We make teaching kits for schools and clubs, with our own tool room and production lines. Teachers want a forklift robot that pupils from eight years build by hand, drive by remote control, program and take apart again. Pupils press it together without tools; drive and electronic units may come closed. It must steer with its rear wheels, because the lesson is how a real forklift behaves. The other pieces should serve for other models too.

It runs on flat, dry classroom tables, for many short sessions a week. It picks up model pallets, and small fingers will be near it while it moves. We sell 20,000 kits a year. The handset is a separate product and will follow the design.

| Item | Target or limit |
|---|---|
| Payload | 100 g, centred halfway along the forks |
| Stability | all wheels stay down with 150 g at that place |
| Pallet opening | 80 mm wide, 20 mm high |
| Lift | forks' upper faces raised to 60 mm or more; full stroke within 2 s; load stays up with the motor off |
| Travel | at least 0.3 m/s |
| Turning | full circle on a table 900 mm wide |
| Push of the forks on a finger | 10 N at most |
| Size, at any fork height or steering angle | 360 x 200 x 230 mm (length, width, height) |
| Mass with cells | 1.2 kg at most |
| Supply | 9 V from AA cells (IEC LR6, up to 14.5 x 50.5 mm); covers open only with a tool and leave no loose fastener |
| Remote range | 3 m |
| Standards | EN 71-1, EN IEC 62115 |
| Factory cost without cells | 45 euros |

**Design reasoning**

**What 100 g on the forks asks**

The load's middle lies 123 mm ahead of the front axle. 150 g there pulls with 0.15 x 123 = 18.5 kg mm, so a 0.9 kg truck needs its centre of mass at least 21 mm behind that axle. Each fork carries only 0.5 N. The harder loads come from a stalled lift and from children's hands.

Each fork's bracket lies 3 mm proud on its first 20 mm, where a deep pallet would lean forward and its load could slide off onto a hand. So ahead of the bracket the fork is 3 mm thicker on top and hollow underneath, which takes a mould of its own.

**A grid that is also a bearing**

Pupils need one way to join everything. I take 3 mm hexagon bar for the shafts they fit: it keys into a hub and turns on its corners, 3.46 mm across, in a plain hole. That leads to 3.7 mm holes. With 0.9 mm of wall round each, a ring is 5.5 mm across, so the pitch is 6 mm. At 8 mm the 47.75 pitches from the forks' last hole to the rear wall would be 382 mm, over the limit.

Blocks are 7 mm thick, so that 2.8 mm pegs can enter a hole from both faces. A peg's core is 3.45 mm; three crush ribs reach 3.73 mm and grip with about 10 N, an estimate to be tested. The 0.25 mm of play across the core lets long rows fit although two mouldings shrink differently. Pockets between the rings leave a 1.2 mm web, which saves mass and cooling time.

**Cells as the counterweight**

Six cells give 9 V and weigh 6 x 23 = 138 g. Between the axles, 60 mm back, they would hold 8 kg mm against the load. Over the tail, 126 mm behind the front axle, they hold 17 kg mm, so they go there, in three equal cases of two. The price is a high mass, 110 mm above the table, and three lids to open.

**A lift that gives way to a finger**

The carriage runs on two acetal slide plates in slots of the mast, with 0.3 mm of play a side. Each plate is 60 mm long. The load hangs 57 mm ahead of the line where the rack is driven, and at a friction of 0.25 the jamming ratio is 2 x 0.25 x 57 / 60 = 0.48, well below 1.

A 0.3 N m servo could turn the lift's pinion directly. For 40 mm of lift in half a turn it needs a pitch radius of 12.7 mm and could push with 24 N; it must also stay powered to hold. I choose a gearmotor with a 12-tooth pinion of module 1 on a rack. Three sprung fingers in a notched cup drive the pinion and slip at 0.04 N m: 0.04 / 0.006 = 6.7 N. Carriage and load weigh about 1.7 N. Stop blocks end the 54 mm stroke.

The pinion is carried by the deck, so a stall on the lower stops presses the mast down with 7 N and forward with 7 x tan 20 = 2.5 N. With the load aboard that is 7 x 10.8 + 2.5 x 55.5 + 1 x 67.5 = 282 N mm about the mast's lowest pegs in the cross plate. The highest, 24 mm up, see 11.7 N of pull, or 5.9 N a mast side. Brackets in front and behind help.

**One gearmotor, used twice**

Wheel and lift share one unit, which saves a set of moulds. A size 130 motor turns at 11,500 rpm on 6 V, pulsed from the 9 V. Four stages, 30/8, 37/9, 28/18 and 37/9, give 98.6 to 1 and 117 rpm, or 0.40 m/s on 66 mm tyres. Running torque is 1 mN m x 98.6 x 0.6 = 0.06 N m. Rolling a loaded truck at 5% drag needs 0.5 N x 0.033 = 0.017 N m.

The electronics limit the wheel to 0.12 N m. This puts 13 N on the last pair of teeth, 3.7 mm wide: 13 / (3.7 x 0.5 x 0.3) = 23 MPa, which the acetal pinion, with a yield near 65 MPa, can bear for a short stall.

**Only one front wheel is driven**

At full lock the front wheels run on radii of 191 and 323 mm, so a common shaft would make one skid. A differential or a third gearmotor works against the cost aim. I split the axle: the near wheel is driven and the far one runs free. The off-centre push, 0.5 N x 66 mm, asks about 0.3 N of side force from the rear tyres.

**Steering behind the load**

The wheelbase is 120 mm. A lock of 25 degrees gives a radius of 120 / tan 25 = 257 mm; at 15 degrees it would be 448 mm, too wide for the table. A whole axle turning on one central pin would swing each tyre's middle 30 mm fore and aft. Two knuckles on kingpins 72 mm apart swing it 15 mm and halve the lever on a pin when the truck leans on one wheel.

A micro servo moves the tie rod through a sprung horn, which gives at 0.05 to 0.07 N m. So a knocked wheel doesn't strip the servo, and the horn's pin pushes with 0.07 / 0.015 = 4.7 N at most. Horn and steering arms are all 15 mm long, so both wheels turn alike. The rear tyres therefore scrub a little in a bend.

**Remote control and leads**

Infrared needs a clear view but costs less than radio and suits one table. Its receiver sits on top of the mast under a black polycarbonate dome. The controller board has a resettable fuse, a power button that cuts all drives, and a place for a programming header. Four leads climb the far side to keyed sockets and the receiver's comes across from the mast; none crosses a moving joint.

**What 20,000 kits pay for**

Steel moulds pay here, above all where a piece repeats: the strip of 11 holes appears 16 times, or 320,000 a year. Blocks, brackets, rims and cases are ABS; the blocks have their pegs on the parting line and 0.6 degrees of draft. Hard bushes and slides are acetal, the gearmotors' wheels PA6 and acetal in turn, tyres and soft bushes TPE. Shafts are sawn from stainless hexagon bar. Motors, servo, switches, connectors, screws and gear pins are bought.

**Building and opening it**

Gearmotors, servo, controller, receiver and battery cases come closed. All but the battery cases have screws that would come out loose, so epoxy fills their wells over the heads. The shallowest well is 2 mm deep and a head 1.83 mm high, which leaves 0.17 mm of epoxy on top, besides what fills the cross recess. Pupils join floor, spine and rear beam, then add the sides, servo, knuckles and tie rod. Decks, front axles and the cross plate follow, then the rear frame, cab posts and lift motor. The finished mast presses on from the front. Controller, batteries, roof, receiver, wheels and plugs come last. Each battery lid hooks over a nose and closes with one captive M2 screw.

**Check against the brief**

- Payload: not shown until the peg grip of about 10 N is tested; the upper peg of a fork's bracket sees 0.5 x 34 / 14.5 = 1.2 N of pull, but the mast's highest pegs 5.9 N when the lift stalls on its lower stops. If they slip, the mast needs more brackets.
- Stability: to be tested; the centre of mass is estimated 35 mm behind the front axle, where 21 mm is needed.
- Pallet opening: met; the forks span 71.8 mm, and at the lowest their tops are level with the bracket legs, at 13.4 + 3 = 16.4 mm.
- Lift height: met, 70 mm. Stroke: 54 / 50 = 1.1 s, met by calculation. Holding without power: to be tested, as only gear drag does it; if the load sinks, the lift shaft needs a brake.
- Travel: about 0.37 m/s loaded, met by calculation.
- Turning: about 730 mm over the outer tyre; to be tested because of the scrub.
- Push on a finger: to be tested with the clutch; by calculation 6.7 N up, 8.4 N down with the load's weight and 0.12 / 0.033 = 3.6 N forward. The open rack and pinion need a guard if fingers can reach them.
- Size: met; 324 x 180 mm at full lock, 201 mm high with the forks up.
- Mass: 0.9 kg is the budget and thin-walled blocks may bring it to 1 kg; neither is summed from the pieces, so the 1.2 kg limit stays open until it is weighed.
- Supply: met; 6 x 1.5 = 9 V, and cells of 14.5 x 50.5 mm fit at 14.6 mm spacing with 4 mm left for the spring. Covers: met; the battery lids keep their screws, and the other closed units no longer open, as epoxy fills their screw wells. A faulty one is replaced whole.
- Remote range and both standards: to be tested. Programming: open; the header, its cable and the software aren't in the model yet.
- Hand building and reuse: the grid serves both, but the controller's pegs ask 18 x 10 = 180 N at once, or 60 N a row. Children of eight must try this; if it is too hard, fewer of these pegs should grip. Peg grip after many rebuilds is to be tested.
- Cost: not costed. The shared gearmotor, repeated blocks, single driven wheel and infrared serve it.

Some weak spots stay open. The mast's lowest pegs clear the table by only 3.7 mm, so the truck must keep to flat tables. Steel corners turning in ABS holes will wear them; the buyer has to name the hours of use, and a running test must show whether these holes need acetal sleeves. The plates' pockets have sharp corners, which need radii before moulds are cut. Some shut-offs and small gates, on the gearbox halves, battery lid, clutch hub and power button among others, still have to be settled with the toolmaker.

design.py (build123d, millimetres) builds the pieces and their assembly, and ends with product, the parts list, where each made piece names the folder of its shop programs. Its other words: bodies: what moves as one, the first standing still; joins: how the copies of a body hold; joints: a tree, each at 0 in the pose drawn; holds_by: the pair that keeps a setting, or hand, or load; flexible: thin and springy; stops: copies that meet at the end of a range; loops: pins that close a linkage; couples: gears, screws, belts and cables; rolls: how it runs on the floor; cables: drawn only; order: each copy with the way it comes from, and how far; show: about six seconds of the product at work; along: threaded on before the wire is fixed; carries: the load of its use; yearly: how many are made in a year; spec: the ratings, loads, sizes and flows of such a product; drives: what moves each axis; tools: tool points with their payload. Part 1 of 3:

FILE: design.py
"""Snap-block forklift robot: front axle and lift by gearmotors, rear wheels steered by a servo."""

from functools import cache
from math import acos, copysign, cos, pi, radians, sin, tan

from build123d import *


# ---------------------------------------------------------------- the block system
PITCH = 6
THICK = 7  # of plates and bars
MARGIN = 4  # last hole to edge
HOLE, WAIST = 3.7, 3.61  # a hole's mouths and its middle, in which a shaft turns on its corners (3.46)
BIG_HOLE = 5
RING_WALL, RIM, RELIEF, RELIEF_DRAFT = 0.9, 1, 0.6, 2  # rings and rim stand by the relief over the ribs
WEB, RING_FOOT, RIM_FOOT, POCKET_DRAFT = 1.2, 0.95, 1.3, 1  # the pockets between the rings
PEG_LENGTH, LEAD_IN = 2.8, 0.3
PEG_PLAY = 0.25  # across, between a peg's core and its hole: room for the rows of two blocks to shrink unlike
# Pegs and hubs grip by three crush ribs. A peg's are short, and their steel is tuned to 0.01 each way: it goes in and out with about 10 N
PEG_CRUSH, PEG_GRIP, CRUSH_RIB = 0.03, 1.2, 0.3
HUB_CRUSH = 0.09  # on bar drawn to h9, 2.975 to 3, which leaves 0.065 at the least
STRIP_WIDTH, STRIP_THICK, STRIP_RECESS, STRIP_CORNER = 11.8, 3, 0.4, 1.4
ANGLE_LONG, ANGLE_SHORT = 11, 5  # holes in the legs of an angle block
ARM_SHIFT = 1.5  # of the front pillar's roof pegs, which brings the roof onto the rear pillar's grid
WALL_ROWS, WALL_WIDE_ROWS, WHEEL_ARCH = 14, 5, 3  # the rear wall narrows between the steered tyres
BRACKET_WIDTH, BRACKET_THICK, BRACKET_GUSSET, BRACKET_RECESS = 8.4, 3, 3.4, 0.8
BRACKET_A, BRACKET_B = MARGIN, PITCH - THICK / 2  # corner to the first peg, on each leg
DOOR_WIDTH, DOOR_HEIGHT, DOOR_THICK, DOOR_COLUMNS = 26, 30, 3, (10, 22)
SHAFT, SHAFT_BORE, SOFT_BORE = 3, 3.06, 2.7  # across flats: a shaft, a hub's bore behind its ribs, and a soft bush's
BEARING_BORE, SHAFT_TIP = 3.56, 2.8  # what runs on a shaft's corners, and what its chamfers leave of its ends
AXLE_LENGTH, KINGPIN_LENGTH, STUB_LENGTH, CROSS_PIN_LENGTH = 66, 43, 38, 150
HALF_BUSH, HALF_BUSH_FLANGE, HALF_BUSH_LENGTH = 6.4, 8, 4.4
RED_BUSH, RED_BUSH_LENGTH = 8.4, 6
DRAFT = 0.6
END_PLAY = 0.1

# ---------------------------------------------------------------- wheels
TYRE_R, TYRE_WIDTH, TYRE_BAND, SIDEWALL_R, SIPES = 33, 21, 10, 28, 60
TYRE_STRETCH, LIP_STRETCH = 0.5, 0.52  # on the radius, over the rim's barrel and over its flange
TYRE_HOLLOW = (25.2, 29.4)  # radii of the groove that is open to the inner side
FLANGE_R, FLANGE_THICK, BARREL_R, BARREL_BORE_R = 26, 2, 24, 22.4
SPOKES, SPOKE_WIDTH, SPOKE_THICK, BOSS_CIRCLE_R, BOSS_TOP = 6, 6, 2.8, 2 * PITCH, 6.6
HUB, HUB_BACK, HUB_GRIP, STAR_BOSS, STAR_POINT, STAR_DEPTH = 8.7, 4, 2.4, 8.3, 3.2, 2.5

# ---------------------------------------------------------------- places, in pitches
FACE, EDGE, FLAT = THICK / 2 / PITCH, MARGIN / PITCH, STRIP_THICK / 2 / PITCH
STEP = FACE + EDGE  # from a plate's middle to the first holes of a block that stands on it
MAST_Y, MAST_Z, MAST_ROWS, MAST_COLUMNS = 9, 1, 23, 5
MAST_TOP = MAST_Z + MAST_ROWS - 1
GUIDE_X, GUIDE_Y = (0, 3), MAST_Y - STEP
EXTENSION_X, EXTENSION_Z = 6, MAST_TOP - 10
CROSS_X, CROSS_Z = MAST_COLUMNS - 1 + STEP, 5
CARRIAGE_X, CARRIAGE_Z, FORK_Y = sum(GUIDE_X) / 2, 2.9, 5
FORK_HEEL_X, FORK_TOP = CARRIAGE_X - STEP - FACE, CARRIAGE_Z - BRACKET_B / PITCH
DECK_X, DECK_Z, DECK_Y, FRAME_Y = CROSS_X + STEP, CROSS_Z + 4, 8, 5
SIDE_X, FLOOR_X, FLOOR_Z = DECK_X + 4, DECK_X + 10, DECK_Z - 2 * STEP - 4
MID_X, SKIRT_Y, SPINE_Y = DECK_X + 12, 3, 1
AXLE_Z, FRONT_X, REAR_X, KINGPIN_Y = DECK_Z - STEP - 3, DECK_X + 8, DECK_X + 28, 6
SPINE_X = REAR_X - 8
RAIL_X, RAIL_Z = MID_X + 3, DECK_Z + STEP + ANGLE_SHORT - 1
TAIL_X, TAIL_Z = RAIL_X + 6, RAIL_Z + STEP
SEAT_X, SEAT_Z = DECK_X + 8, DECK_Z + 2 * STEP + 2
POST_X, PILLAR_Z = DECK_X + 6, TAIL_Z + STEP + ANGLE_LONG - 1
PILLAR_X = POST_X + STEP
ROOF_X, ROOF_Z = PILLAR_X - ARM_SHIFT / PITCH, PILLAR_Z + EDGE + FLAT
PINION_X, PINION_Z = DECK_X - 2, DECK_Z + STEP + 4
BRACE_Y = 6  # of the brackets under the deck that keep the mast upright
FLOOR_DROP = TYRE_R - AXLE_Z * PITCH
FRONT_TRACK, REAR_TRACK = 132, 143
AXLE_END = 70  # from the middle; each half axle turns in a side plate, and in an axle plate behind its tyre
AXLE_BUSH_Y = (DECK_Y + FACE) * PITCH + END_PLAY  # from here a long bush reaches to the front wheel's hub
# Two stars on the deck's edge pegs carry a pin that holds the lift motor's plate down, to pass over the deck
STAR_Z, STAR_THICK, STAR_ARM = DECK_Z + STEP, 5, 2.8
STAR_LOBES = [(0, -STEP * PITCH), (PITCH, -STEP * PITCH), (10, 0), (5, 6.5), (-3, 6.5)]

# ---------------------------------------------------------------- lift
LIFT_DOWN, LIFT_UP = 6, 48
STOP_ROWS, STOP_WIDTH, STOP_DEPTH, STOP_HEIGHT = (MAST_Z + 1, MAST_TOP - 1), 10.2, 7, 6
GUIDE_PLAY, POCKET = 0.3, 2
SLIDE_THICK = (GUIDE_X[1] - GUIDE_X[0]) * PITCH - STRIP_WIDTH - 2 * GUIDE_PLAY
SLIDE_WIDTH = (MAST_Y - FORK_Y) * PITCH - THICK - GUIDE_PLAY
SLIDE_Z = STOP_ROWS[0] + (STOP_HEIGHT / 2 + LIFT_DOWN) / PITCH
SLIDE_LENGTH = (STOP_ROWS[1] - STOP_ROWS[0]) * PITCH - STOP_HEIGHT - LIFT_DOWN - LIFT_UP
RACK_MODULE, RACK_TEETH, RACK_SOCKETS, RACK_Z = 1, 22, 6, CARRIAGE_Z + 8
PINION_TEETH, PINION_SHIFT, PINION_FACE, PINION_HUB = 12, 0.3, (-3.4, 4.5), 5.3
# The slip clutch: three fingers of the hub lie in the notches of a cup on the pinion, and jump them at 0.04 N m
CUP_R, CUP_BORE_R, CUP_FLOOR, CUP_TOP, NOTCHES = 10.6, 8.4, 5.9, 8.9, 21
FINGERS, FINGER_R, FINGER_THICK, FINGER_WIDTH, FINGER_ROOT = 3, 7.9, 1, 3.6, 17
NOSE_R, NOSE_CIRCLE_R, NOSE_PRELOAD, LIFT_SHAFT_END = 0.9, 8.1, 0.04, 11
RACK_DATUM = (PINION_X - CARRIAGE_X - EDGE) * PITCH - RACK_MODULE * (PINION_TEETH / 2 + PINION_SHIFT)

# ---------------------------------------------------------------- steering
LOCK = 25  # degrees each way
STEER_ARM = 15  # of both knuckles and the horn
ROD_X, ROD_Z = REAR_X + STEER_ARM / PITCH, 7.25
BEAM_TOP = (FLOOR_Z + FACE - AXLE_Z) * PITCH  # this and the knuckle's sizes are from the axle's height
STRIP_TOP, BEAM_UNDER = BEAM_TOP + END_PLAY + STRIP_THICK, BEAM_TOP - THICK - END_PLAY
KINGPIN_FOOT = BEAM_UNDER - HALF_BUSH_LENGTH - RED_BUSH_LENGTH - 1.2  # 4.3 over the floor
KINGPIN_SEAT, KINGPIN_BOSS, SLEEVE_GRIP = 5.4, 7.8, 0.04  # the beam's hole for the sleeve in which a kingpin turns
KNUCKLE_LOW, KNUCKLE_HIGH, KNUCKLE_FLOOR = -1.5, 6, -5.6
KNUCKLE_WINDOW, KNUCKLE_RAIL, SLEEVE = (5.2, 5.4 + HALF_BUSH_LENGTH), 2.2, 7
CRADLE_R, KNUCKLE_LEG, KNUCKLE_TAB = HALF_BUSH_FLANGE / 2 + 0.3, 3 * PITCH, (3, 9, 2.4)
SLEEVE_END = REAR_TRACK / 2 - KINGPIN_Y * PITCH - HUB_BACK - HALF_BUSH_LENGTH - 2 * END_PLAY
POST_TOP, POST, POST_BORE = (ROD_Z - FLAT - AXLE_Z) * PITCH - END_PLAY, 6, 2.8
JOURNAL, PIVOT_HEAD = 3.6, (7, 10)  # a journal runs in a strip's hole
PIVOT_PLAY = 0.1  # across, between the core of a pivot pin's shank and the post's bore
RISER_Z = ROD_Z + FLAT + EDGE + 3  # its top row
TILLER_X, TILLER_Z = ROD_X - FACE, RISER_Z + EDGE
LINK_HOLES, LINK_PIN, LINK_MARGIN = [(0, 1), (0, 3), (-1, 1), (-3, 1)], (-4, 0), 3.5  # in pitches from the tie rod's middle
HORN_PIN_X = ROD_X + LINK_PIN[0]
SERVO_X, SERVO_SEAM_Z = HORN_PIN_X - STEER_ARM / PITCH, FLOOR_Z + STEP + 1 + EDGE + 3.5
SERVO_CASE_LENGTH, SERVO_CASE_WIDTH, SERVO_CASE_BACK, SERVO_BASE, SERVO_COVER = 48, 20, 25.5, 21, 11
SERVO_BODY, SERVO_BELOW, SERVO_ABOVE, SERVO_HUMP = (22.8, 12), 17, 7, 11  # micro servo of the MG92B class
SERVO_TAB, SERVO_TAB_LENGTH, SERVO_HOLES, SERVO_OFFSET = 2, 32, 28, 5.4
SERVO_GROMMET, SERVO_LEAD_Z, LEAD_SLOT = (1.5, 4.4, 2), -13, 5.4  # the lead leaves the end under the output
SERVO_BOSSES, SERVO_SEAT, SERVO_PILOT, POST_SHIFT = [(-14, -5.6), (-14, 5.6)], 8.6, 9, 0.5
SPLINE, SPLINE_ROOT, SPLINE_TEETH, SPLINE_TOP = 4.8, 4.4, 20, 14  # the servo's 20-tooth output
HORN_UNDER, HORN_ARM, HORN_TOP = SERVO_HUMP + 0.2, 1.2, (TILLER_Z - SERVO_SEAM_Z) * PITCH - 0.2
# The servo saver: the crossed legs of a spring hold a lug of the hub in line with one of the horn. They give at 0.05 N m
HORN_HUB, HORN_SLEEVE, HORN_FLANGE, HORN_SEAT = 6.8, 8.7, (18.7, 20.1), 15.4
SAVER_WIRE, SAVER_R, SAVER_TURNS, SAVER_PITCH, SAVER_LEG, SAVER_PRELOAD = 0.8, 5.1, 4.75, 0.82, 13, 110
SAVER_KNEE, SAVER_KNEE_R, SAVER_DIP = 3, 2, 15  # clear of the coils the upper leg bends down, and so stays on the horn's lug when they ride up to the flange
SAVER_Z, HUB_LUG, HORN_LUG = HORN_UNDER + HORN_ARM + END_PLAY + SAVER_WIRE / 2, (8.6, 10.6), (11.6, 13.2)

# ---------------------------------------------------------------- cases
WALL = 1.5
SCREW_PILOT, SCREW_CLEAR, SCREW_WELL, SCREW_BOSS = 1.75, 2.4, 4.7, 4.4  # for tapping screws of 2.2
M2_WELL = 4.4  # for the head of an ISO 7045 M2
SOCKET_DEPTH = 3.2
BOARD_THICK, BOARD_CORNER = 1.6, 2
WIRE, CORE_PITCH, WIRE_BEND = 1.2, 1.3, 4

# ---------------------------------------------------------------- gearmotor
GEAR_MODULE, PRESSURE_ANGLE, BACKLASH, GEAR_SHIFT, LAST_SHIFT = 0.5, 20, 0.05, 0.25, 0.4
MOTOR_TEETH, CROWN_TEETH, SMALL_TEETH, LARGE_TEETH, MIDDLE_PINION, MIDDLE_WHEEL = 8, 30, 9, 37, 18, 28
GEAR_CENTRES = GEAR_MODULE * (SMALL_TEETH + LARGE_TEETH) / 2 - 0.06  # closer by half of what the bearings give under load
CROWN_BACK, CROWN_ROOT, CROWN_TIP, CROWN_FACE = -4.1, -2.7, -1.7, (7.1, 8.1)
FIRST_WHEEL, SECOND_WHEEL, LAST_WHEEL = (-1.2, 1), (3, 5), (5.3, 9)  # their faces, from the case's seam
GEAR_PIN, GEAR_PIN_LENGTH, OUTPUT_SHAFT, GEAR_PLAY = 2, 20, 5.8, 0.13
OUTPUT_FOOT, OUTPUT_THRUST, OUTPUT_BOSS, OUTPUT_BEARING = -9.9, 7.6, 8.6, 3  # its two thrust faces, and its bearings' size and length
GEARBOX_WIDTH, GEARBOX_HALF = 24, 11
CAN, CAN_FLATS, CAN_LENGTH, CAN_NOSE, CAN_TAIL, ROTOR, ROTOR_LENGTH = 20, 15, 25, (6, 1.6), (10, 2), 2, 9.5  # motor of size 130
CAN_X, CAN_PLAY = GEAR_CENTRES + 13, 0.1
GEARBOX_TAIL = CAN_X + CAN_LENGTH + CAN_TAIL[1] + 0.2
GEARBOX_SCREWS, GEARBOX_SEAT = [(21, -7.8), (21, 7.8)], 8.8
GEARBOX_PEGS = [(i * PITCH, j * PITCH) for i in (2, 4) for j in (-1, 1)]
TERMINAL_X, TERMINAL_Y = CAN_X + CAN_LENGTH - 3, 3

# ---------------------------------------------------------------- controller
BOX_LENGTH, BOX_WIDTH, BOX_BASE, BOX_COVER, BOX_CORNER = 90, 69, 8, 12, 4
BOX_X, BOX_Z = TAIL_X + EDGE - BOX_LENGTH / 2 / PITCH, TAIL_Z + STEP + EDGE + BOX_BASE / PITCH
BOX_BARS = (SEAT_X + 2, TAIL_X - 2, TAIL_X)  # the rows of pegs that it stands on
BOX_SCREWS, BOX_SEAT = [(-37, -24), (-37, 24), (35, -12), (35, 12)], -3.5
BOX_PROPS = [(0, -15), (0, 15)]
MAIN_BOARD, MAIN_BOARD_Z = (82, 61), 2
BOARD_TOP = MAIN_BOARD_Z + BOARD_THICK
POWER_AT, LAMP_AT, KEYS_AT, MODE_AT, ISP_AT = (30, -22), (20.5, -24), [(27, 14), (27, 24)], (14, 11), (-36, 0)
PORT_Y = 26
# x, y, poles. Only the battery has four poles, so that its plug fits no other port
PORTS = {"receiver": (-28, PORT_Y, 3), "servo": (-17, PORT_Y, 3), "lift": (-7.2, PORT_Y, 2), "drive": (1.4, PORT_Y, 2), "battery": (12.5, PORT_Y, 4)}
BAY, BAY_FRONT, BAY_FLOOR = (-34.5, 20.5), 19.5, 8.4  # the cover is sunk round these ports, for fingers to grip the plugs
SPARE_PORTS = [(x, -PORT_Y, 3) for x in (-27, -14, -1, 11.5)]
XH_PITCH, XH_DEPTH, XH_HEIGHT, XH_WALL, XH_MATED, XH_GRIP = 2.5, 5.8, 7, 0.8, 9.8, 0.04  # JST XH
CAP, CAP_FLANGE, CAP_LIP, CAP_GRIP, STEM, SWITCH_FLOOR = 6, 7.6, 0.9, 2, 3.4, 0.5
POWER_SWITCH, KEY_SWITCH = (5.8, 5.5, 1.5, 2, 10), (6, 3.5, 0.3, 2.4, 7.3)  # width, height, travel, the stem's square and its top
POWER_CAP_TOP, KEY_CAP_TOP, COLLAR = 12.6, 10, 1.6  # the caps' from the board, the collar's from the cover

# ---------------------------------------------------------------- receiver
RECEIVER_LENGTH, RECEIVER_WIDTH, RECEIVER_BASE, RECEIVER_COVER = 36, 22, 5, 8
RECEIVER_X, RECEIVER_Z = EXTENSION_X + 2, MAST_TOP + STEP + FACE + RECEIVER_BASE / PITCH
DOME, DOME_HEIGHT, DOME_X, DOME_WALL = 9.4, 8, -9, 1
RECEIVER_BOARD, RECEIVER_BOARD_Z = (30, 16), -0.6
RECEIVER_SCREWS, RECEIVER_SEAT = [(1, 0), (11.5, 0)], -3

# ---------------------------------------------------------------- battery cases
CASE_LENGTH, CASE_WIDTH, TRAY_HEIGHT, LID_HEIGHT, CASE_WALL = 68, 33, 8, 10, 1.4
CASE_X, CASE_Z, CASE_SPACING = TAIL_X + 1.75, TAIL_Z + FACE + TRAY_HEIGHT / PITCH, 6  # three cases of two cells
CASE_PEGS = [((TAIL_X + i - CASE_X) * PITCH, j * PITCH) for i in (4, 6, 8, 10) for j in (-1, 1)]
CASE_WINDOW = (16, 5)
CASE_SCREW_X, CASE_SEAT, CASE_RING = 4.8, 1.6, (5.6, 3.2, 1.2)  # the lid's M2 screw, and the rings that keep it and its nut captive
NUT, NUT_THICK, NUT_TOP, NUT_GRIP = 4, 1.6, -1.2, 0.04  # ISO 4032 M2
HOOK_WIDTH, HOOK_Z, HOOK_REACH = 8, (2, 3.6), 1.3  # the tray's nose in the lid's rear wall
CELL, CELL_LENGTH, CELL_Y, CELL_Z = 14.3, 50.3, 7.3, 1  # IEC LR6 (AA)
BULKHEAD = (8.4, 9.6)
CONTACT_THICK, CONTACT_SPAN, CONTACT_HEIGHT, CONTACT_TOP = 0.5, (0.7, 11.2), 12.5, 13.5
CONTACT_CORNER, CONTACT_EDGE, CONTACT_EYE = 3, 0.5, 1.4
KEEPER, KEEPER_PLAY, KEEPER_LIP, KEEPER_LAP = 1.2, 0.05, 0.8, 1  # the slots that hold the contacts by their edges; IEC LR6's shortest pip, 1 mm, reaches past their lips
BARB, BARB_Z, BARB_BITE = 0.3, (3.4, 5.4), 0.045  # on those edges
LINK_X = CASE_LENGTH - 2.9
LINK_WALL = LINK_X + 0.1  # the drafted wall behind the link plate, at the seam
SPRING, SPRING_WIRE, SPRING_COILS, SPRING_FREE = 5, 0.5, 4, 8  # well inside the flat of 7 mm on a cell's minus end
SPRING_LENGTH = LINK_X - BULKHEAD[1] - 2 * CONTACT_THICK - CELL_LENGTH
LEAD_Y, LEAD_Z = 5, 5.2

UP = (Align.CENTER, Align.CENTER, Align.MIN)
SLOPE = tan(radians(DRAFT))


# ================================================================ features
def rod(d, z0, z1, taper=0):
    """A round boss or core pin from z0 to z1, d across at z0; with taper 1 it narrows by the draft, with -1 it widens."""
    with BuildPart() as part:
        with BuildSketch(Plane.XZ):
            Polygon((0, z0), (d / 2, z0), (d / 2 - taper * SLOPE * abs(z1 - z0), z1), (0, z1), align=None)
        revolve(axis=Axis.Z)
    return part.part


def turned(*profile):
    """A solid of revolution about Z, from (radius, z) corners."""
    with BuildPart() as part:
        with BuildSketch(Plane.XZ):
            Polygon(*profile, align=None)
        revolve(axis=Axis.Z)
    return part.part


def stud(d, length):
    """A round stud along Z with draft and a lead-in; its root lies a little inside the face that it stands on."""
    tip = d / 2 - SLOPE * length
    return turned((0, -0.2), (d / 2, -0.2), (tip, length - LEAD_IN), (tip - LEAD_IN, length), (0, length))


@cache
def peg(hole=HOLE, length=PEG_LENGTH, crush=PEG_CRUSH, grip=PEG_GRIP, play=PEG_PLAY):
    """A stud for a hole of that size. It slips in freely, and its three ribs grip only over the last of the way."""
    crest, sunk = (hole + crush) / 2, hole / 2 - LEAD_IN
    with BuildPart() as part:
        add(stud(hole - play, length))
        with BuildSketch(*[Plane.XZ.rotated((0, 0, turn)) for turn in (90, 210, 330)]):
            Polygon((sunk, -0.2), (crest, -0.2), (crest, grip), (sunk, grip + 1), align=None)
        extrude(amount=CRUSH_RIB / 2, both=True)
    return part.part


def crush_ribs(z0, z1):
    """Three ribs in a shaft's bore, between two heights."""
    with BuildPart() as part:
        with BuildSketch(Plane.XY.offset(z0)):
            with PolarLocations((SHAFT - HUB_CRUSH) / 2, 3, start_angle=30):
                Rectangle(0.3, CRUSH_RIB, align=(Align.MIN, Align.CENTER))
        extrude(amount=z1 - z0)
    return part.part


def pointing(x, y, angle, z=0):
    """A place whose Z axis lies in the XY plane, at that angle from X."""
    return Location(Plane((x, y, z), x_dir=(0, 0, 1), z_dir=(cos(radians(angle)), sin(radians(angle)), 0)))


def waisted(hole):
    """A block's hole, with draft toward both faces."""
    r, h = hole / 2, THICK / 2
    return turned((0, h), (r, h), (r - (HOLE - WAIST) / 2, 0), (r, -h), (0, -h))


def socket(height=SOCKET_DEPTH):
    """The core of a hole that takes a peg from below z = 0."""
    return rod(HOLE, 0, height, 1)


def tub(length, width, corner, height, edge=0):
    """A drafted block with round corners that stands on z = 0, its top edge rounded."""
    with BuildPart() as part:
        with BuildSketch():
            RectangleRounded(length, width, corner)
        extrude(amount=height, taper=DRAFT)
        if edge:
            fillet(part.edges().group_by(Axis.Z)[-1], edge)
    return part.part


def room(length, width, corner, height, edge=0, wall=WALL):
    """What a half shell of these sizes encloses."""
    return tub(length - 2 * wall, width - 2 * wall, max(corner - wall, 0.6), height - wall, max(edge - wall, 0))


def tooth_form(module, teeth, shift, phase, backlash=BACKLASH):
    """The outline of an involute gear with round roots, and one tooth at the angle phase."""
    alpha, r = radians(PRESSURE_ANGLE), module * teeth / 2
    base, tip, root = r * cos(alpha), r + module * (0.9 + shift), r - module * (1.2 - shift)
    involute = lambda a: tan(a) - a
    half = lambda q: (pi / 2 + 2 * shift * tan(alpha) - backlash / module) / teeth + involute(alpha) - involute(acos(min(base / q, 1)))
    with BuildSketch() as form:
        with BuildLine():
            for k in range(teeth):
                def on(q, side, tooth=k):
                    a = radians(phase) + 2 * pi * tooth / teeth + side * half(q)
                    return q * cos(a), q * sin(a)

                for side in (-1, 1):
                    ThreePointArc(on(base, side), on((base + tip) / 2, side), on(tip, side))
                Line(on(tip, -1), on(tip, 1))
                ThreePointArc(on(base, 1), on(root, 0, k + 0.5), on(base, -1, k + 1))
        make_face()
    return form.sketch


def toothed(teeth, shift, phase, z0, z1, module=GEAR_MODULE, backlash=BACKLASH):
    with BuildPart() as part:
        with BuildSketch(Plane.XY.offset(z0)):
            add(tooth_form(module, teeth, shift, phase, backlash))
        extrude(amount=z1 - z0)
    return part.part


def hexagon(flats, z0, z1, taper=0):
    """A hexagon prism with two corners on X; with taper -1 it widens from z0 by the draft."""
    with BuildPart() as part:
        with BuildSketch(Plane.XY.offset(z0)):
            RegularPolygon(flats / 2, 6, major_radius=False)
        extrude(amount=abs(z1 - z0), dir=(0, 0, z1 - z0), taper=taper * DRAFT)
    return part.part


def lead_ins(z0, z1, bore=SHAFT, shaft=SHAFT):
    """The cones at both ends of a bore."""
    mouth, throat = shaft / 2 + LEAD_IN, bore / 2 - 0.1
    return turned((0, z0), (mouth, z0), (throat, z0 + mouth - throat), (throat, z1 - mouth + throat), (mouth, z1), (0, z1))


def keyed_bore(z0, z1, grip=None, blind=False):
    """The ribbed bore for a shaft. A long one grips between two heights, and has draft beyond them; a blind one has its floor at z1."""
    grip = grip or (z0, z1)
    with BuildPart() as part:
        add([hexagon(SHAFT_BORE, *grip), *[hexagon(SHAFT_BORE, start, end, -1) for start, end in zip(grip, (z0, z1)) if start != end]])
        add(crush_ribs(*grip), mode=Mode.SUBTRACT)
        add(lead_ins(z0, z1 + 1 if blind else z1))
        if blind:
            split(bisect_by=Plane.XY.offset(z1), keep=Keep.BOTTOM)
    return part.part


# ================================================================ blocks
CORNERS = [(-1, -1), (1, -1), (1, 1), (-1, 1)]


def ring(hole):
    """What stands round a hole, through the block's whole thickness."""
    top, h = hole / 2 + RING_WALL, THICK / 2
    foot = top + 2 * RELIEF * tan(radians(RELIEF_DRAFT))
    return turned((0, h), (top, h), (foot, h - 2 * RELIEF), (foot, 2 * RELIEF - h), (top, -h), (0, -h))


@cache
def pockets(around):
    """The pocket in each face between four places of the grid; around gives the hole at each of them, or None beyond the rim."""
    floor, beyond = THICK / 2 - RELIEF, 2 * (PITCH - MARGIN + RIM_FOOT)
    with BuildPart() as part:
        with BuildSketch(Plane.XY.offset(-floor)):
            Rectangle(PITCH, PITCH)
            for (a, b), hole in zip(CORNERS, around):
                with Locations((a * PITCH / 2, b * PITCH / 2)):
                    if hole:
                        Rectangle(hole + 2 * RING_FOOT, 2 * PITCH, rotation=45 * a * b, mode=Mode.SUBTRACT)
                    else:
                        Rectangle(beyond, beyond, mode=Mode.SUBTRACT)
        extrude(amount=floor - WEB / 2, taper=POCKET_DRAFT)
    return [part.part, part.part.mirror(Plane.XY)]


def block(outline, holes, pegs, big=()):
    """A block: a rim, a ring round each hole, pockets between the rings, and pegs on the parting line. Holes are in pitches."""
    size = {hole: BIG_HOLE if hole in big else HOLE for hole in holes}
    rings = {d: [(i * PITCH, j * PITCH) for i, j in holes if size[i, j] == d] for d in sorted(set(size.values()))}
    between = sorted({(i + a / 2, j + b / 2) for i, j in holes for a, b in CORNERS})
    around = {(i, j): tuple(size.get((i + a / 2, j + b / 2)) for a, b in CORNERS) for i, j in between}
    with BuildPart() as part:
        with BuildSketch() as face:
            Polygon(*outline, align=None)
        extrude(amount=THICK / 2, taper=DRAFT)
        mirror(about=Plane.XY)
        with Locations(*[pointing(*p) for p in pegs]):
            add(peg())
        with BuildSketch(mode=Mode.PRIVATE) as panel:
            add(face.sketch)
            offset(amount=-RIM, kind=Kind.INTERSECTION)
        relief = extrude(Pos(0, 0, -THICK / 2) * panel.sketch, amount=RELIEF, taper=RELIEF_DRAFT, mode=Mode.PRIVATE)
        add([relief, relief.mirror(Plane.XY)], mode=Mode.SUBTRACT)
        for d, points in rings.items():
            with Locations(*points):
                add(ring(d), clean=False)
        for d, points in rings.items():
            with Locations(*points):
                add(waisted(d), mode=Mode.SUBTRACT, clean=False)
        add([Pos(i * PITCH, j * PITCH) * pocket for (i, j), near in around.items() if near.count(None) < 3 for pocket in pockets(near)], mode=Mode.SUBTRACT, clean=False)
    return part.part


def plate(long, wide, big=(), odd_ends=False):
    """A plate or bar from its first hole. The pegs of the +X and +Y edges stand at the even holes, the others at the odd ones."""
    x1, y1 = (long - 1) * PITCH + MARGIN, (wide - 1) * PITCH + MARGIN
    odd = range(1, wide, 2) if wide > 1 else [0]
    pegs = [(i * PITCH, y1, 90) for i in range(0, long, 2)] + [(i * PITCH, -MARGIN, -90) for i in range(1, long, 2)]
    pegs += [(x1, j * PITCH, 0) for j in (odd if odd_ends else range(0, wide, 2))] + [(-MARGIN, j * PITCH, 180) for j in odd]
    return block([(-MARGIN, -MARGIN), (x1, -MARGIN), (x1, y1), (-MARGIN, y1)], [(i, j) for i in range(long) for j in range(wide)], pegs, big)


MAST_BIG_HOLES = [(i, j) for i in (5, 11, 17) for j in (0, 4)] + [(0, 2), (22, 2)]


def make_mast_plate():
    return plate(MAST_ROWS, MAST_COLUMNS, MAST_BIG_HOLES)


def make_cross_plate():
    return plate(MAST_ROWS, MAST_COLUMNS, MAST_BIG_HOLES, odd_ends=True)


def make_plate_17x11():
    return plate(17, 11, [(8, 5)])


def make_plate_11x5():
    return plate(11, 5)


def make_plate_11x3():
    return plate(11, 3)


def make_plate_10x3():
    return plate(10, 3)


def make_plate_11x2():
    return plate(11, 2)


def make_plate_5x4():
    return plate(5, 4)


KINGPIN_HOLES = [(i * PITCH, 2 * PITCH) for i in (0, 2 * KINGPIN_Y)]


def make_rear_beam():
    """A plate of 13 x 3 with a boss in two corners, for the kingpins' sleeves."""
    with BuildPart() as part:
        add(plate(2 * KINGPIN_Y + 1, 3))
        with Locations(*KINGPIN_HOLES):
            add([rod(KINGPIN_BOSS, 0, end * THICK / 2, 1) for end in (1, -1)], clean=False)
            add(rod(KINGPIN_SEAT, THICK / 2, -THICK / 2, 1), mode=Mode.SUBTRACT, clean=False)
    return part.part


def make_bar_21():
    return plate(21, 1)


def make_bar_11():
    return plate(11, 1)


def make_bar_5():
    return plate(5, 1)


def make_rear_wall():
    """From the middle of its top row, which is 17 holes wide; the lower rows have 11."""
    wide, narrow = DECK_Y * PITCH + MARGIN, FRAME_Y * PITCH + MARGIN
    arch, foot = -(WALL_WIDE_ROWS - 1) * PITCH - MARGIN, -(WALL_ROWS - 1) * PITCH - MARGIN
    side = [(narrow, foot), (narrow, arch), (wide - WHEEL_ARCH, arch), (wide, arch + WHEEL_ARCH), (wide, MARGIN)]
    holes = [(i, -j) for j in range(WALL_ROWS) for i in range(-DECK_Y, DECK_Y + 1) if j < WALL_WIDE_ROWS or abs(i) <= FRAME_Y]
    pegs = [(i * PITCH, MARGIN, 90) for i in range(1 - DECK_Y, DECK_Y, 2)]
    pegs += [(s * wide, -j * PITCH, 90 - 90 * s) for s in (1, -1) for j in range(0, WALL_WIDE_ROWS, 2)]
    return block(side + [(-x, y) for x, y in reversed(side)], holes, pegs, [(0, -WALL_WIDE_ROWS)])


def angle(back=0, arm=0):
    """An angle block from its corner hole: long leg on X, short leg on Y. back and arm shift the pegs behind the long leg and on the short one."""
    x1, y1 = (ANGLE_LONG - 1) * PITCH + MARGIN, (ANGLE_SHORT - 1) * PITCH + MARGIN
    outline = [(-MARGIN, -MARGIN), (x1, -MARGIN), (x1, MARGIN), (MARGIN, MARGIN), (MARGIN, y1), (-MARGIN, y1)]
    holes = [(i, 0) for i in range(ANGLE_LONG)] + [(0, j) for j in range(1, ANGLE_SHORT)]
    pegs = [(x1, 0, 0), (0, y1, 90)]
    pegs += [(i * PITCH + back, -MARGIN, -90) for i in range(0, ANGLE_LONG - bool(back), 2)] + [(i * PITCH, MARGIN, 90) for i in range(2, ANGLE_LONG, 2)]
    pegs += [(-MARGIN, j * PITCH - arm, 180) for j in range(0, ANGLE_SHORT, 2)] + [(MARGIN, j * PITCH - arm, 0) for j in range(2, ANGLE_SHORT, 2)]
    return block(outline, holes, pegs, [(6, 0), (0, 2)])


def make_angle_block():
    return angle()


def make_front_pillar():
    return angle(back=PITCH / 2, arm=ARM_SHIFT)


def flat_strip(holes, back=MARGIN):
    """A flat strip from its first hole, with a sunk panel in each face; holes gives each one's size by its place in pitches."""
    length = back + max(holes) * PITCH + MARGIN
    middle = length / 2 - back
    with BuildPart() as part:
        with BuildSketch():
            with Locations((middle, 0)):
                RectangleRounded(length, STRIP_WIDTH, STRIP_CORNER)
            for i, d in holes.items():
                with Locations((i * PITCH, 0)):
                    Circle(d / 2, mode=Mode.SUBTRACT)
        extrude(amount=STRIP_THICK / 2, both=True)
        with BuildSketch(Plane.XY.offset(STRIP_THICK / 2), Plane.XY.offset(STRIP_RECESS - STRIP_THICK / 2)):
            with Locations((middle, 0)):
                Rectangle(length - 2 * RIM, STRIP_WIDTH - 2 * RIM)
            for i, d in holes.items():
                with Locations((i * PITCH, 0)):
                    Circle(d / 2 + RING_WALL, mode=Mode.SUBTRACT)
        extrude(amount=-STRIP_RECESS, mode=Mode.SUBTRACT)
    return part.part


def strip(holes):
    return flat_strip(dict.fromkeys(range(holes), HOLE))


def make_strip_5():
    return strip(5)


def make_strip_11():
    return strip(11)


def make_strip_13():
    return strip(13)


def make_strip_21():
    return strip(21)


def make_fork():
    """From its first hole. Ahead of its bracket it is thicker on top, level with the bracket's leg, and hollow underneath."""
    foot, heel, tip = -STRIP_THICK / 2, 2 * PITCH + MARGIN + 2 * END_PLAY, 10 * PITCH + MARGIN
    top, length = BRACKET_THICK - foot, tip - heel
    with BuildPart() as part:
        with BuildSketch():
            with Locations(((tip - MARGIN) / 2, 0)):
                RectangleRounded(tip + MARGIN, STRIP_WIDTH, STRIP_CORNER)
        extrude(amount=STRIP_THICK / 2, both=True)
        with Locations((tip - length / 2, 0, -foot)):
            add(tub(length, STRIP_WIDTH, STRIP_CORNER, BRACKET_THICK, 0.5))
        with Locations((tip - length / 2, 0, foot)):
            add(tub(length - 2 * WALL, STRIP_WIDTH - 2 * WALL, 0.6, top - foot - WALL), mode=Mode.SUBTRACT)
        with Locations(*[(i * PITCH, 0) for i in (4, 6, 8)]):
            add(rod(HOLE + 2 * RING_WALL, foot, top - WALL / 2, -1))
        with Locations(*[(i * PITCH, 0) for i in (0, 1, 2, 4, 6, 8)]):
            add(rod(HOLE, foot, top), mode=Mode.SUBTRACT)
    return part.part


def bracket_panel():
    """The sunk panel in a bracket's inner faces, and the room in front of it."""
    a, b, t = BRACKET_A + 2 * PITCH + MARGIN - RIM, BRACKET_B + 2 * PITCH + MARGIN - RIM, BRACKET_THICK
    low, gusset = t - BRACKET_RECESS, t + BRACKET_GUSSET - BRACKET_RECESS
    with BuildPart() as part:
        with BuildSketch():
            Polygon((gusset, low), (a - BRACKET_RECESS - 0.2, low), (a, t), (t, b), (low, b - BRACKET_RECESS - 0.2), (low, gusset), align=None)
        extrude(amount=BRACKET_WIDTH / 2 - 1.2, both=True)
    return part.part


def make_bracket():
    """An angle bracket from its outer corner; each leg has a peg, a hole and a peg."""
    a, b, t = BRACKET_A + 2 * PITCH + MARGIN, BRACKET_B + 2 * PITCH + MARGIN, BRACKET_THICK
    with BuildPart() as part:
        with BuildSketch():
            Polygon((0, 0), (a, 0), (a, t), (t + BRACKET_GUSSET, t), (t, t + BRACKET_GUSSET), (t, b), (0, b), align=None)
        extrude(amount=BRACKET_WIDTH / 2, both=True)
        with BuildSketch(Plane.XZ):
            Rectangle(2 * a, BRACKET_WIDTH)
        extrude(amount=-b, taper=DRAFT, mode=Mode.INTERSECT)
        add(bracket_panel(), mode=Mode.SUBTRACT)
        with Locations(*[p for k in (0, 2) for p in (pointing(BRACKET_A + k * PITCH, 0, -90), pointing(0, BRACKET_B + k * PITCH, 180))]):
            add(peg())
        with Locations(pointing(BRACKET_A + PITCH, 0, 90), pointing(0, BRACKET_B + PITCH, 0)):
            add(rod(HOLE, 0, t - BRACKET_RECESS), mode=Mode.SUBTRACT)
    return part.part


def make_door():
    """A perforated panel that stands out along X from a flange with three pegs; its face toward the forks is at +Z."""
    rows = [j * PITCH for j in range(-2, 3)]
    with BuildPart() as part:
        with BuildSketch(Plane.XZ):
            Polygon((0, 0), (0.1, -MARGIN), (DOOR_THICK - 0.1, -MARGIN), (DOOR_THICK, 0), (DOOR_WIDTH, 0), (DOOR_WIDTH, DOOR_THICK), (0.1, DOOR_THICK), align=None)
        extrude(amount=DOOR_HEIGHT / 2, both=True)
        with BuildSketch(Plane.XY):
            with Locations((DOOR_WIDTH / 2, 0)):
                Rectangle(DOOR_WIDTH + 2, DOOR_HEIGHT)
        extrude(amount=MARGIN, taper=DRAFT, both=True, mode=Mode.INTERSECT)
        fillet(part.edges().filter_by(Plane.XY).group_by(Axis.Z)[-1].sort_by(Axis.X)[0], 1)
        with BuildSketch(Plane.XY.offset(DOOR_THICK)):
            with Locations((DOOR_COLUMNS[0] + 2, 0)):
                Rectangle(2 * PITCH + 2, DOOR_HEIGHT - 0.4 * PITCH)
            with Locations(*[(DOOR_COLUMNS[0], y) for y in rows]):
                Circle(HOLE / 2 + RING_WALL, mode=Mode.SUBTRACT)
            with Locations((DOOR_COLUMNS[0], 0)):
                Circle(BIG_HOLE / 2 + RING_WALL, mode=Mode.SUBTRACT)
        extrude(amount=-BRACKET_RECESS, mode=Mode.SUBTRACT)
        with BuildSketch():
            with Locations(*[(x, y) for x in DOOR_COLUMNS for y in rows]):
                Circle(HOLE / 2)
            with Locations((DOOR_COLUMNS[0], 0)):
                Circle(BIG_HOLE / 2)
        extrude(amount=DOOR_THICK, mode=Mode.SUBTRACT)
        with Locations(*[pointing(0, y, 180) for y in rows[::2]]):
            add(peg())
    return part.part


def make_star():
    """From the cross pin, in the side view: a keyed hub, and lobes that fit on pegs."""
    lobe = HOLE + 2.6
    with BuildPart() as part:
        with BuildSketch():
            for x, y in STAR_LOBES:
                SlotCenterPoint((x / 2, y / 2), (x, y), STAR_ARM)
        extrude(amount=STAR_ARM / 2, both=True)
        add(rod(SLEEVE, -STAR_THICK / 2, STAR_THICK / 2))
        with Locations(*STAR_LOBES):
            add(rod(lobe, -STAR_THICK / 2, STAR_THICK / 2))
        with Locations(*STAR_LOBES):
            add(rod(HOLE, -STAR_THICK / 2, STAR_THICK / 2), mode=Mode.SUBTRACT)
        add(keyed_bore(-STAR_THICK / 2, STAR_THICK / 2), mode=Mode.SUBTRACT)
    return part.part


# ================================================================ shafts, bushes and wheels
def shaft(length):
    """Hexagon bar with a turned chamfer at each end."""
    end, ramp = SHAFT_TIP / 2, 2 * LEAD_IN
    with BuildPart() as part:
        add(hexagon(SHAFT, 0, length))
        add(turned((0, 0), (end, 0), (end + ramp, ramp), (end + ramp, length - ramp), (end, length), (0, length)), mode=Mode.INTERSECT)
    return part.part


def make_axle():
    return shaft(AXLE_LENGTH)


def make_kingpin():
    return shaft(KINGPIN_LENGTH)


def make_short_shaft():
    return shaft(STUB_LENGTH)


def make_cross_pin():
    return shaft(CROSS_PIN_LENGTH)


def bush(length):
    """A flanged bush that grips its shaft at the flange's end."""
    with BuildPart() as part:
        add(rod(HALF_BUSH_FLANGE, 0, 1.2))
        add(rod(HALF_BUSH, 0, length, 1))
        add(keyed_bore(0, length, (0, HALF_BUSH_LENGTH)), mode=Mode.SUBTRACT)
    return part.part


def make_half_bush():
    return bush(HALF_BUSH_LENGTH)


def make_axle_bush():
    """A front wheel is pushed home against it, and so stays clear of the deck's pegs"""
    return bush(FRONT_TRACK / 2 - HUB_BACK - AXLE_BUSH_Y)


def make_red_bush():
    with BuildPart() as part:
        add(rod(RED_BUSH, 0, RED_BUSH_LENGTH, 1))
        fillet(part.edges().group_by(Axis.Z)[-1], 0.6)
        add([hexagon(SOFT_BORE, 0, RED_BUSH_LENGTH), lead_ins(0, RED_BUSH_LENGTH, SOFT_BORE)], mode=Mode.SUBTRACT)
    return part.part


def barrel_r(z):
    """The rim's outside, which narrows toward the inner side."""
    return BARREL_R - SLOPE * (TYRE_WIDTH / 2 - FLANGE_THICK - z)


def make_rim():
    """From the wheel's middle; +Z is outboard."""
    half, under = TYRE_WIDTH / 2, TYRE_WIDTH / 2 - FLANGE_THICK
    stars = PolarLocations(BOSS_CIRCLE_R, SPOKES // 2, start_angle=60).locations
    with BuildPart() as part:
        add(turned((BARREL_BORE_R - SLOPE * half, 0), (BARREL_BORE_R, -half), (barrel_r(-half), -half), (BARREL_R, under), (FLANGE_R, under), (FLANGE_R, half), (BARREL_BORE_R, half)))
        with BuildSketch():
            with PolarLocations(BARREL_BORE_R / 2, SPOKES):
                Rectangle(BARREL_BORE_R + 1, SPOKE_WIDTH)
            RegularPolygon(BOSS_CIRCLE_R, SPOKES)
        extrude(amount=SPOKE_THICK, taper=2)
        with BuildSketch(Plane.XY.offset(SPOKE_THICK)):
            with PolarLocations(BOSS_CIRCLE_R / 2, SPOKES):
                Rectangle(BOSS_CIRCLE_R, 1.3)
        extrude(amount=2.6, taper=2)
        add([rod(HUB, 0, BOSS_TOP, 2), rod(SLEEVE, 0, -HUB_BACK, 1)])
        with PolarLocations(BOSS_CIRCLE_R, SPOKES // 2):
            add(rod(HOLE + 2.4, 0, BOSS_TOP, 2))
            add(rod(WAIST, 0, BOSS_TOP, -1), mode=Mode.SUBTRACT)
        with Locations(*stars):
            add(rod(STAR_BOSS, 0, BOSS_TOP, 2))
        with Locations(*stars):
            add(hexagon(SHAFT_BORE, 0, BOSS_TOP - STAR_DEPTH, -1), mode=Mode.SUBTRACT)
        add(keyed_bore(-HUB_BACK, BOSS_TOP - STAR_DEPTH, (-HUB_GRIP, HUB_GRIP)), mode=Mode.SUBTRACT)
        for turn in (30, 90):
            with BuildSketch(Plane.XY.offset(BOSS_TOP)):
                with Locations((0, 0), *stars):
                    RegularPolygon(STAR_POINT, 3, rotation=turn)
            extrude(amount=-STAR_DEPTH, taper=1, mode=Mode.SUBTRACT)
    return part.part


def tyre_hollow():
    half = TYRE_WIDTH / 2
    return turned((TYRE_HOLLOW[0], -half), (TYRE_HOLLOW[1], -half), (TYRE_HOLLOW[1] - 0.2, half - 3.5), (TYRE_HOLLOW[0] + 0.2, half - 3.5))


def make_tyre():
    """Stretched over the rim: a plain band between two grooves, and slanted sipes on both shoulders."""
    half, band, under, inner_wall = TYRE_WIDTH / 2, TYRE_BAND / 2, TYRE_WIDTH / 2 - FLANGE_THICK, TYRE_R - 2
    with BuildPart() as part:
        with BuildSketch(Plane.XZ):
            with BuildLine():
                Polyline((SIDEWALL_R, half), (FLANGE_R - LIP_STRETCH, half), (FLANGE_R - LIP_STRETCH, under), (BARREL_R - TYRE_STRETCH, under), (barrel_r(-half) - TYRE_STRETCH, -half), (inner_wall, -half))
                for side, wall, shoulder in ((1, SIDEWALL_R, 1.4), (-1, inner_wall, 0.8)):
                    ThreePointArc((wall, side * half), (TYRE_R - shoulder, side * (half - 2)), (TYRE_R - 0.2, side * (band + 0.3)))
                    Polyline((TYRE_R - 0.2, side * (band + 0.3)), (TYRE_R - 0.7, side * band), (TYRE_R, side * (band - 0.3)))
                Line((TYRE_R, band - 0.3), (TYRE_R, 0.3 - band))
            make_face()
        revolve(axis=Axis.Z)
        add(tyre_hollow(), mode=Mode.SUBTRACT)
        with BuildPart(mode=Mode.PRIVATE) as sipe:
            with BuildSketch(Plane.XZ):
                Polygon((0, band + 0.8), (-0.7, half - 2.6), (-2.2, half - 0.8), (-2.2, half + 1), (2, half + 1), (2, band + 0.8), align=None)
            extrude(amount=0.45, both=True)
        with PolarLocations(TYRE_R - 0.6, SIPES):
            add([sipe.part.rotate(Axis.Z, 15), sipe.part.mirror(Plane.XY).rotate(Axis.Z, 15)], mode=Mode.SUBTRACT)
    return part.part


# ================================================================ lift
GEARBOX_Y = FACE - FRAME_Y + GEARBOX_HALF / PITCH
PINION_FOOT = GEARBOX_Y * PITCH + GEARBOX_HALF - END_PLAY

def make_slide_plate():
    """From the lower end of its pegged edge: X runs up the mast, Y outboard."""
    first, long, wide = (CARRIAGE_Z + 2 - SLIDE_Z) * PITCH, (SLIDE_LENGTH - WALL) / 4, (SLIDE_WIDTH - WALL) / 2
    with BuildPart() as part:
        with BuildSketch() as face:
            Rectangle(SLIDE_LENGTH, SLIDE_WIDTH, align=Align.MIN)
            chamfer(face.vertices().group_by(Axis.Y)[-1], 0.8)
        extrude(amount=SLIDE_THICK / 2, both=True)
        for end in (0, -1):
            chamfer(part.faces().sort_by(Axis.X)[end].edges().filter_by(Axis.Y), 0.5)
        with BuildSketch(Plane.XY.offset(SLIDE_THICK / 2), Plane.XY.offset(POCKET - SLIDE_THICK / 2)):
            with Locations((SLIDE_LENGTH / 2, SLIDE_WIDTH / 2)), GridLocations(long, wide, 4, 2):
                RectangleRounded(long - WALL, wide - WALL, 0.5)
        extrude(amount=-POCKET, mode=Mode.SUBTRACT)
        with Locations(*[pointing(first + 2 * k * PITCH, 0, -90) for k in range(5)]):
            add(peg())
    return part.part


def make_stop_block():
    """From the middle of its pegged face, with the pegs toward -Y."""
    with BuildPart() as part:
        with BuildSketch():
            Rectangle(STOP_WIDTH, STOP_DEPTH, align=(Align.CENTER, Align.MIN))
        extrude(amount=STOP_HEIGHT / 2, both=True)
        with BuildSketch(Plane.XY.offset(STOP_HEIGHT / 2), Plane.XY.offset(POCKET - STOP_HEIGHT / 2)):
            with Locations((0, STOP_DEPTH / 2)):
                RectangleRounded(STOP_WIDTH - 2 * WALL, STOP_DEPTH - 2 * WALL, 0.6)
        extrude(amount=-POCKET, mode=Mode.SUBTRACT)
        with Locations(*[pointing(s * PITCH / 2, 0, -90) for s in (1, -1)]):
            add(peg())
    return part.part


def make_rack():
    """From the middle of its back, along X, with the teeth at +Z."""
    pitch, flank = pi * RACK_MODULE, tan(radians(PRESSURE_ANGLE))
    tip, root, gap = RACK_DATUM + RACK_MODULE, RACK_DATUM - 1.2 * RACK_MODULE, pitch / 4 + BACKLASH
    first = ((PINION_Z - RACK_Z) * PITCH) % pitch - RACK_TEETH // 2 * pitch
    with BuildPart() as part:
        with BuildSketch():
            with Locations((first + (RACK_TEETH - 1) * pitch / 2, 0)):
                Rectangle(RACK_TEETH * pitch + 2, THICK)
        extrude(amount=tip, taper=DRAFT)
        with BuildSketch(Plane.XZ):
            with Locations(*[(first + k * pitch, 0) for k in range(RACK_TEETH)]):
                Polygon(*[(s * (gap + (z - RACK_DATUM) * flank), z) for s, z in ((-1, root), (1, root), (1, tip), (-1, tip))], align=None)
        extrude(amount=THICK, both=True, mode=Mode.SUBTRACT)
        with GridLocations(PITCH, 0, 2 * RACK_SOCKETS - 1, 1):
            add(socket(root - WALL), mode=Mode.SUBTRACT)
    return part.part


def make_lift_pinion():
    """It runs free on the lift shaft, and is turned by the notches in its cup."""
    notch = 1.2
    apex = NOSE_CIRCLE_R + NOSE_R / sin(radians(45)) - NOSE_PRELOAD
    with BuildPart() as part:
        add(toothed(PINION_TEETH, PINION_SHIFT, 0, *PINION_FACE, RACK_MODULE, 2 * BACKLASH))
        add([rod(PINION_HUB, PINION_FACE[0], PINION_FOOT, 2), rod(2 * CUP_R, PINION_FACE[1], CUP_TOP, 1)])
        with BuildSketch(Plane.XY.offset(CUP_FLOOR)):
            Circle(CUP_BORE_R)
            with PolarLocations(apex - notch, NOTCHES):
                RegularPolygon(notch, 4)
        extrude(amount=CUP_TOP - CUP_FLOOR, mode=Mode.SUBTRACT)
        add([rod(BEARING_BORE, PINION_FOOT, CUP_FLOOR), lead_ins(PINION_FOOT, CUP_FLOOR + 1, BEARING_BORE - 0.2, BEARING_BORE)], mode=Mode.SUBTRACT)
    return part.part


def finger_cone(inset=0):
    """The outside of the clutch hub, less inset; the fingers lean out by the draft."""
    return rod(2 * (FINGER_R - inset), CUP_FLOOR + END_PLAY, FINGER_ROOT + WALL, 1)


def make_clutch_hub():
    """In the pinion's frame, pressed onto the shaft's end: a disc with three spring fingers, each with a nose."""
    foot, top = CUP_FLOOR + END_PLAY, FINGER_ROOT + WALL
    with BuildPart() as part:
        with BuildSketch(Plane.XY.offset(FINGER_ROOT)):
            with PolarLocations(FINGER_R - FINGER_THICK, FINGERS):
                Rectangle(4 * FINGER_THICK, FINGER_WIDTH)
        extrude(amount=foot - FINGER_ROOT, taper=DRAFT)
        add(finger_cone(FINGER_THICK), mode=Mode.SUBTRACT)
        add(rod(2 * CUP_R, FINGER_ROOT, top))
        add(finger_cone(), mode=Mode.INTERSECT)
        with PolarLocations(NOSE_CIRCLE_R, FINGERS):
            add(rod(2 * NOSE_R, foot, CUP_TOP))
        add(rod(HALF_BUSH, FINGER_ROOT, foot, 1))
        add(keyed_bore(foot, LIFT_SHAFT_END, blind=True), mode=Mode.SUBTRACT)
        add(rod(HOLE, top, LIFT_SHAFT_END + WALL, 1), mode=Mode.SUBTRACT)
    return part.part


# ================================================================ steering
def make_kingpin_sleeve():
    """From the beam's top; its spigot has the draft of the seat that it is pressed into. The kingpin turns in its whole length, and tilts by 0.4 degrees at most."""
    foot, top = END_PLAY - THICK, KNUCKLE_LOW - END_PLAY - BEAM_TOP
    with BuildPart() as part:
        add([rod(HALF_BUSH, 0, top, 1), rod(KINGPIN_SEAT + SLEEVE_GRIP, 0, foot, 1)])
        chamfer(part.edges().group_by(Axis.Z)[0], LEAD_IN)
        add([rod(BEARING_BORE, foot, top), lead_ins(foot - 1, top, BEARING_BORE - 0.2, BEARING_BORE - 0.2)], mode=Mode.SUBTRACT)
    return part.part


def make_knuckle_strip():
    """Its first hole goes round the kingpin's sleeve."""
    return flat_strip({0: HALF_BUSH + 0.2, 2: HOLE, 3: HOLE, 4: HOLE}, back=PITCH)


def bush_cradle():
    """The knuckle's window, open at the top; its round floor holds the inner bush in line while the stub axle is pushed in."""
    (inner, outer), mouth = KNUCKLE_WINDOW, CRADLE_R + SLOPE * KNUCKLE_HIGH
    with BuildPart() as part:
        with BuildSketch(Plane.XY.offset(KNUCKLE_FLOOR)):
            with Locations((0, -(inner + outer) / 2)):
                Rectangle(3 * CRADLE_R, outer - inner - END_PLAY)
        extrude(amount=KNUCKLE_HIGH - KNUCKLE_FLOOR, taper=-DRAFT)
        with BuildSketch(Plane.XZ):
            Circle(CRADLE_R)
            Polygon((CRADLE_R, 0), (mouth, KNUCKLE_HIGH), (-mouth, KNUCKLE_HIGH), (-CRADLE_R, 0), align=None)
        extrude(amount=2 * outer, mode=Mode.INTERSECT)
    return part.part


def make_knuckle():
    """From the kingpin at the axle's height: a box round the inner bush, the stub axle's sleeve toward -Y, the steering post toward +X."""
    inner, outer = KNUCKLE_WINDOW
    tab_width, tab_reach, tab_thick = KNUCKLE_TAB
    with BuildPart() as part:
        with BuildSketch() as box:
            with Locations((0, -(inner + outer) / 2)):
                RectangleRounded(2 * (CRADLE_R + KNUCKLE_RAIL), outer - inner + 2 * KNUCKLE_RAIL, 1.5)
        extrude(box.sketch, amount=KNUCKLE_HIGH, taper=DRAFT)
        extrude(box.sketch, amount=KNUCKLE_FLOOR, taper=DRAFT)
        add(rod(HALF_BUSH + 0.8, KNUCKLE_LOW, KNUCKLE_FLOOR, -1), mode=Mode.SUBTRACT)
        with BuildSketch() as arm:
            Circle(HALF_BUSH_FLANGE / 2)
            SlotCenterPoint((STEER_ARM / 2, 0), (STEER_ARM, 0), 3.6)
        extrude(arm.sketch, amount=KNUCKLE_HIGH, taper=DRAFT)
        extrude(arm.sketch, amount=KNUCKLE_LOW)
        with BuildSketch():
            Rectangle(tab_width, tab_reach, align=(Align.CENTER, Align.MIN))
        extrude(amount=tab_thick, taper=2)
        with Locations(pointing(0, 0, -90)):
            add(rod(SLEEVE, outer, SLEEVE_END))
        with BuildPart(mode=Mode.PRIVATE) as gusset:
            with BuildSketch():
                with Locations((0, -outer - 1)):
                    Rectangle(KNUCKLE_RAIL, SLEEVE_END - outer - 2, align=(Align.CENTER, Align.MAX))
            extrude(amount=KNUCKLE_HIGH, taper=DRAFT, both=True)
            with BuildSketch(Plane.YZ):
                Polygon((-outer, KNUCKLE_HIGH), (-outer - KNUCKLE_RAIL, KNUCKLE_HIGH), (-SLEEVE_END, SLEEVE / 2 - 1), (-KNUCKLE_LEG, 0), (-KNUCKLE_LEG, KNUCKLE_FLOOR), (-outer, KNUCKLE_FLOOR), align=None)
            extrude(amount=KNUCKLE_RAIL, both=True, mode=Mode.INTERSECT)
        add(gusset.part)
        with Locations((0, -KNUCKLE_LEG)):
            add(rod(HOLE + 0.6, 0, STRIP_TOP, 1))
        with Locations(Location((0, -KNUCKLE_LEG, STRIP_TOP), (180, 0, 0))):
            add(peg())
        with Locations((STEER_ARM, 0)):
            add([rod(POST, 0, POST_TOP, 1), rod(POST, 0, KNUCKLE_LOW)])
            add(rod(POST_BORE, POST_TOP, KNUCKLE_LOW, 1), mode=Mode.SUBTRACT)
        add([keyed_bore(KNUCKLE_LOW, KNUCKLE_HIGH), bush_cradle(), sleeve_bore()], mode=Mode.SUBTRACT)
    return part.part


def sleeve_bore(beyond=1):
    """Straight, so that the stub axle bears at both ends."""
    r, foot = BEARING_BORE / 2, KNUCKLE_WINDOW[1] - END_PLAY
    with BuildPart() as part:
        with Locations(pointing(0, 0, -90)):
            add(turned((0, foot), (r, foot), (r, SLEEVE_END - LEAD_IN), (r + LEAD_IN, SLEEVE_END), (r + LEAD_IN, SLEEVE_END + beyond), (0, SLEEVE_END + beyond)))
    return part.part


def make_far_knuckle():
    with BuildPart() as part:
        add(mirror(make_knuckle(), Plane.XZ, mode=Mode.PRIVATE))
    return part.part


def make_pivot_pin():
    """From the top of the steering post: the shank is pressed in up to the journal, and the tie rod turns under the head."""
    neck = STRIP_THICK + 3 * END_PLAY
    with BuildPart() as part:
        add(rod(JOURNAL, 0, neck))
        with BuildSketch(Plane.XY.offset(neck)):
            RectangleRounded(*PIVOT_HEAD, 1)
        extrude(amount=2.4, taper=2)
        add(peg(POST_BORE, 5, 2 * PEG_CRUSH, 3, PIVOT_PLAY), rotation=(180, 0, 0))
    return part.part


def make_steering_link():
    """From the middle of the tie rod. It lies on the pegs of the riser and of the bracket, and takes the horn's push in their shear."""
    pin, fore, near, far = [(i * PITCH, j * PITCH) for i, j in (LINK_PIN, LINK_HOLES[-1], *LINK_HOLES[:2])]
    with BuildPart() as part:
        with BuildSketch():
            with BuildLine():
                Polyline(pin, (near[0], pin[1]), far, fore, close=True)
            make_face()
            offset(amount=LINK_MARGIN)
            with Locations(*[(i * PITCH, j * PITCH) for i, j in (LINK_PIN, *LINK_HOLES)]):
                Circle(HOLE / 2, mode=Mode.SUBTRACT)
        extrude(amount=STRIP_THICK / 2, both=True)
    return part.part


def spline(z0, z1, grip=0):
    """The servo's output spline, less grip across."""
    with BuildPart() as part:
        with BuildSketch(Plane.XY.offset(z0)):
            Polygon(*[Vector(((SPLINE, SPLINE_ROOT)[k % 2] - grip) / 2, 0).rotate(Axis.Z, k * 180 / SPLINE_TEETH) for k in range(2 * SPLINE_TEETH)], align=None)
        extrude(amount=z1 - z0)
    return part.part


# The horn, its hub and its spring are drawn from the servo's axis at the case's seam, with the pin toward +X
def saver_lug(span, root, end):
    """A lug between two radii, which fills the angle between the spring's crossed legs; it has draft from its root."""
    apex = (SAVER_R + SAVER_WIRE / 2 - 0.15) / sin(radians(45))
    with BuildPart() as part:
        with BuildSketch(Plane.XY.offset(root)):
            Polygon((apex, 0), (2 * apex, -apex), (2 * apex, apex), align=None)
            Circle(span[1], mode=Mode.INTERSECT)
            Circle(span[0], mode=Mode.SUBTRACT)
        extrude(amount=abs(end - root), dir=(0, 0, end - root), taper=DRAFT)
    return part.part
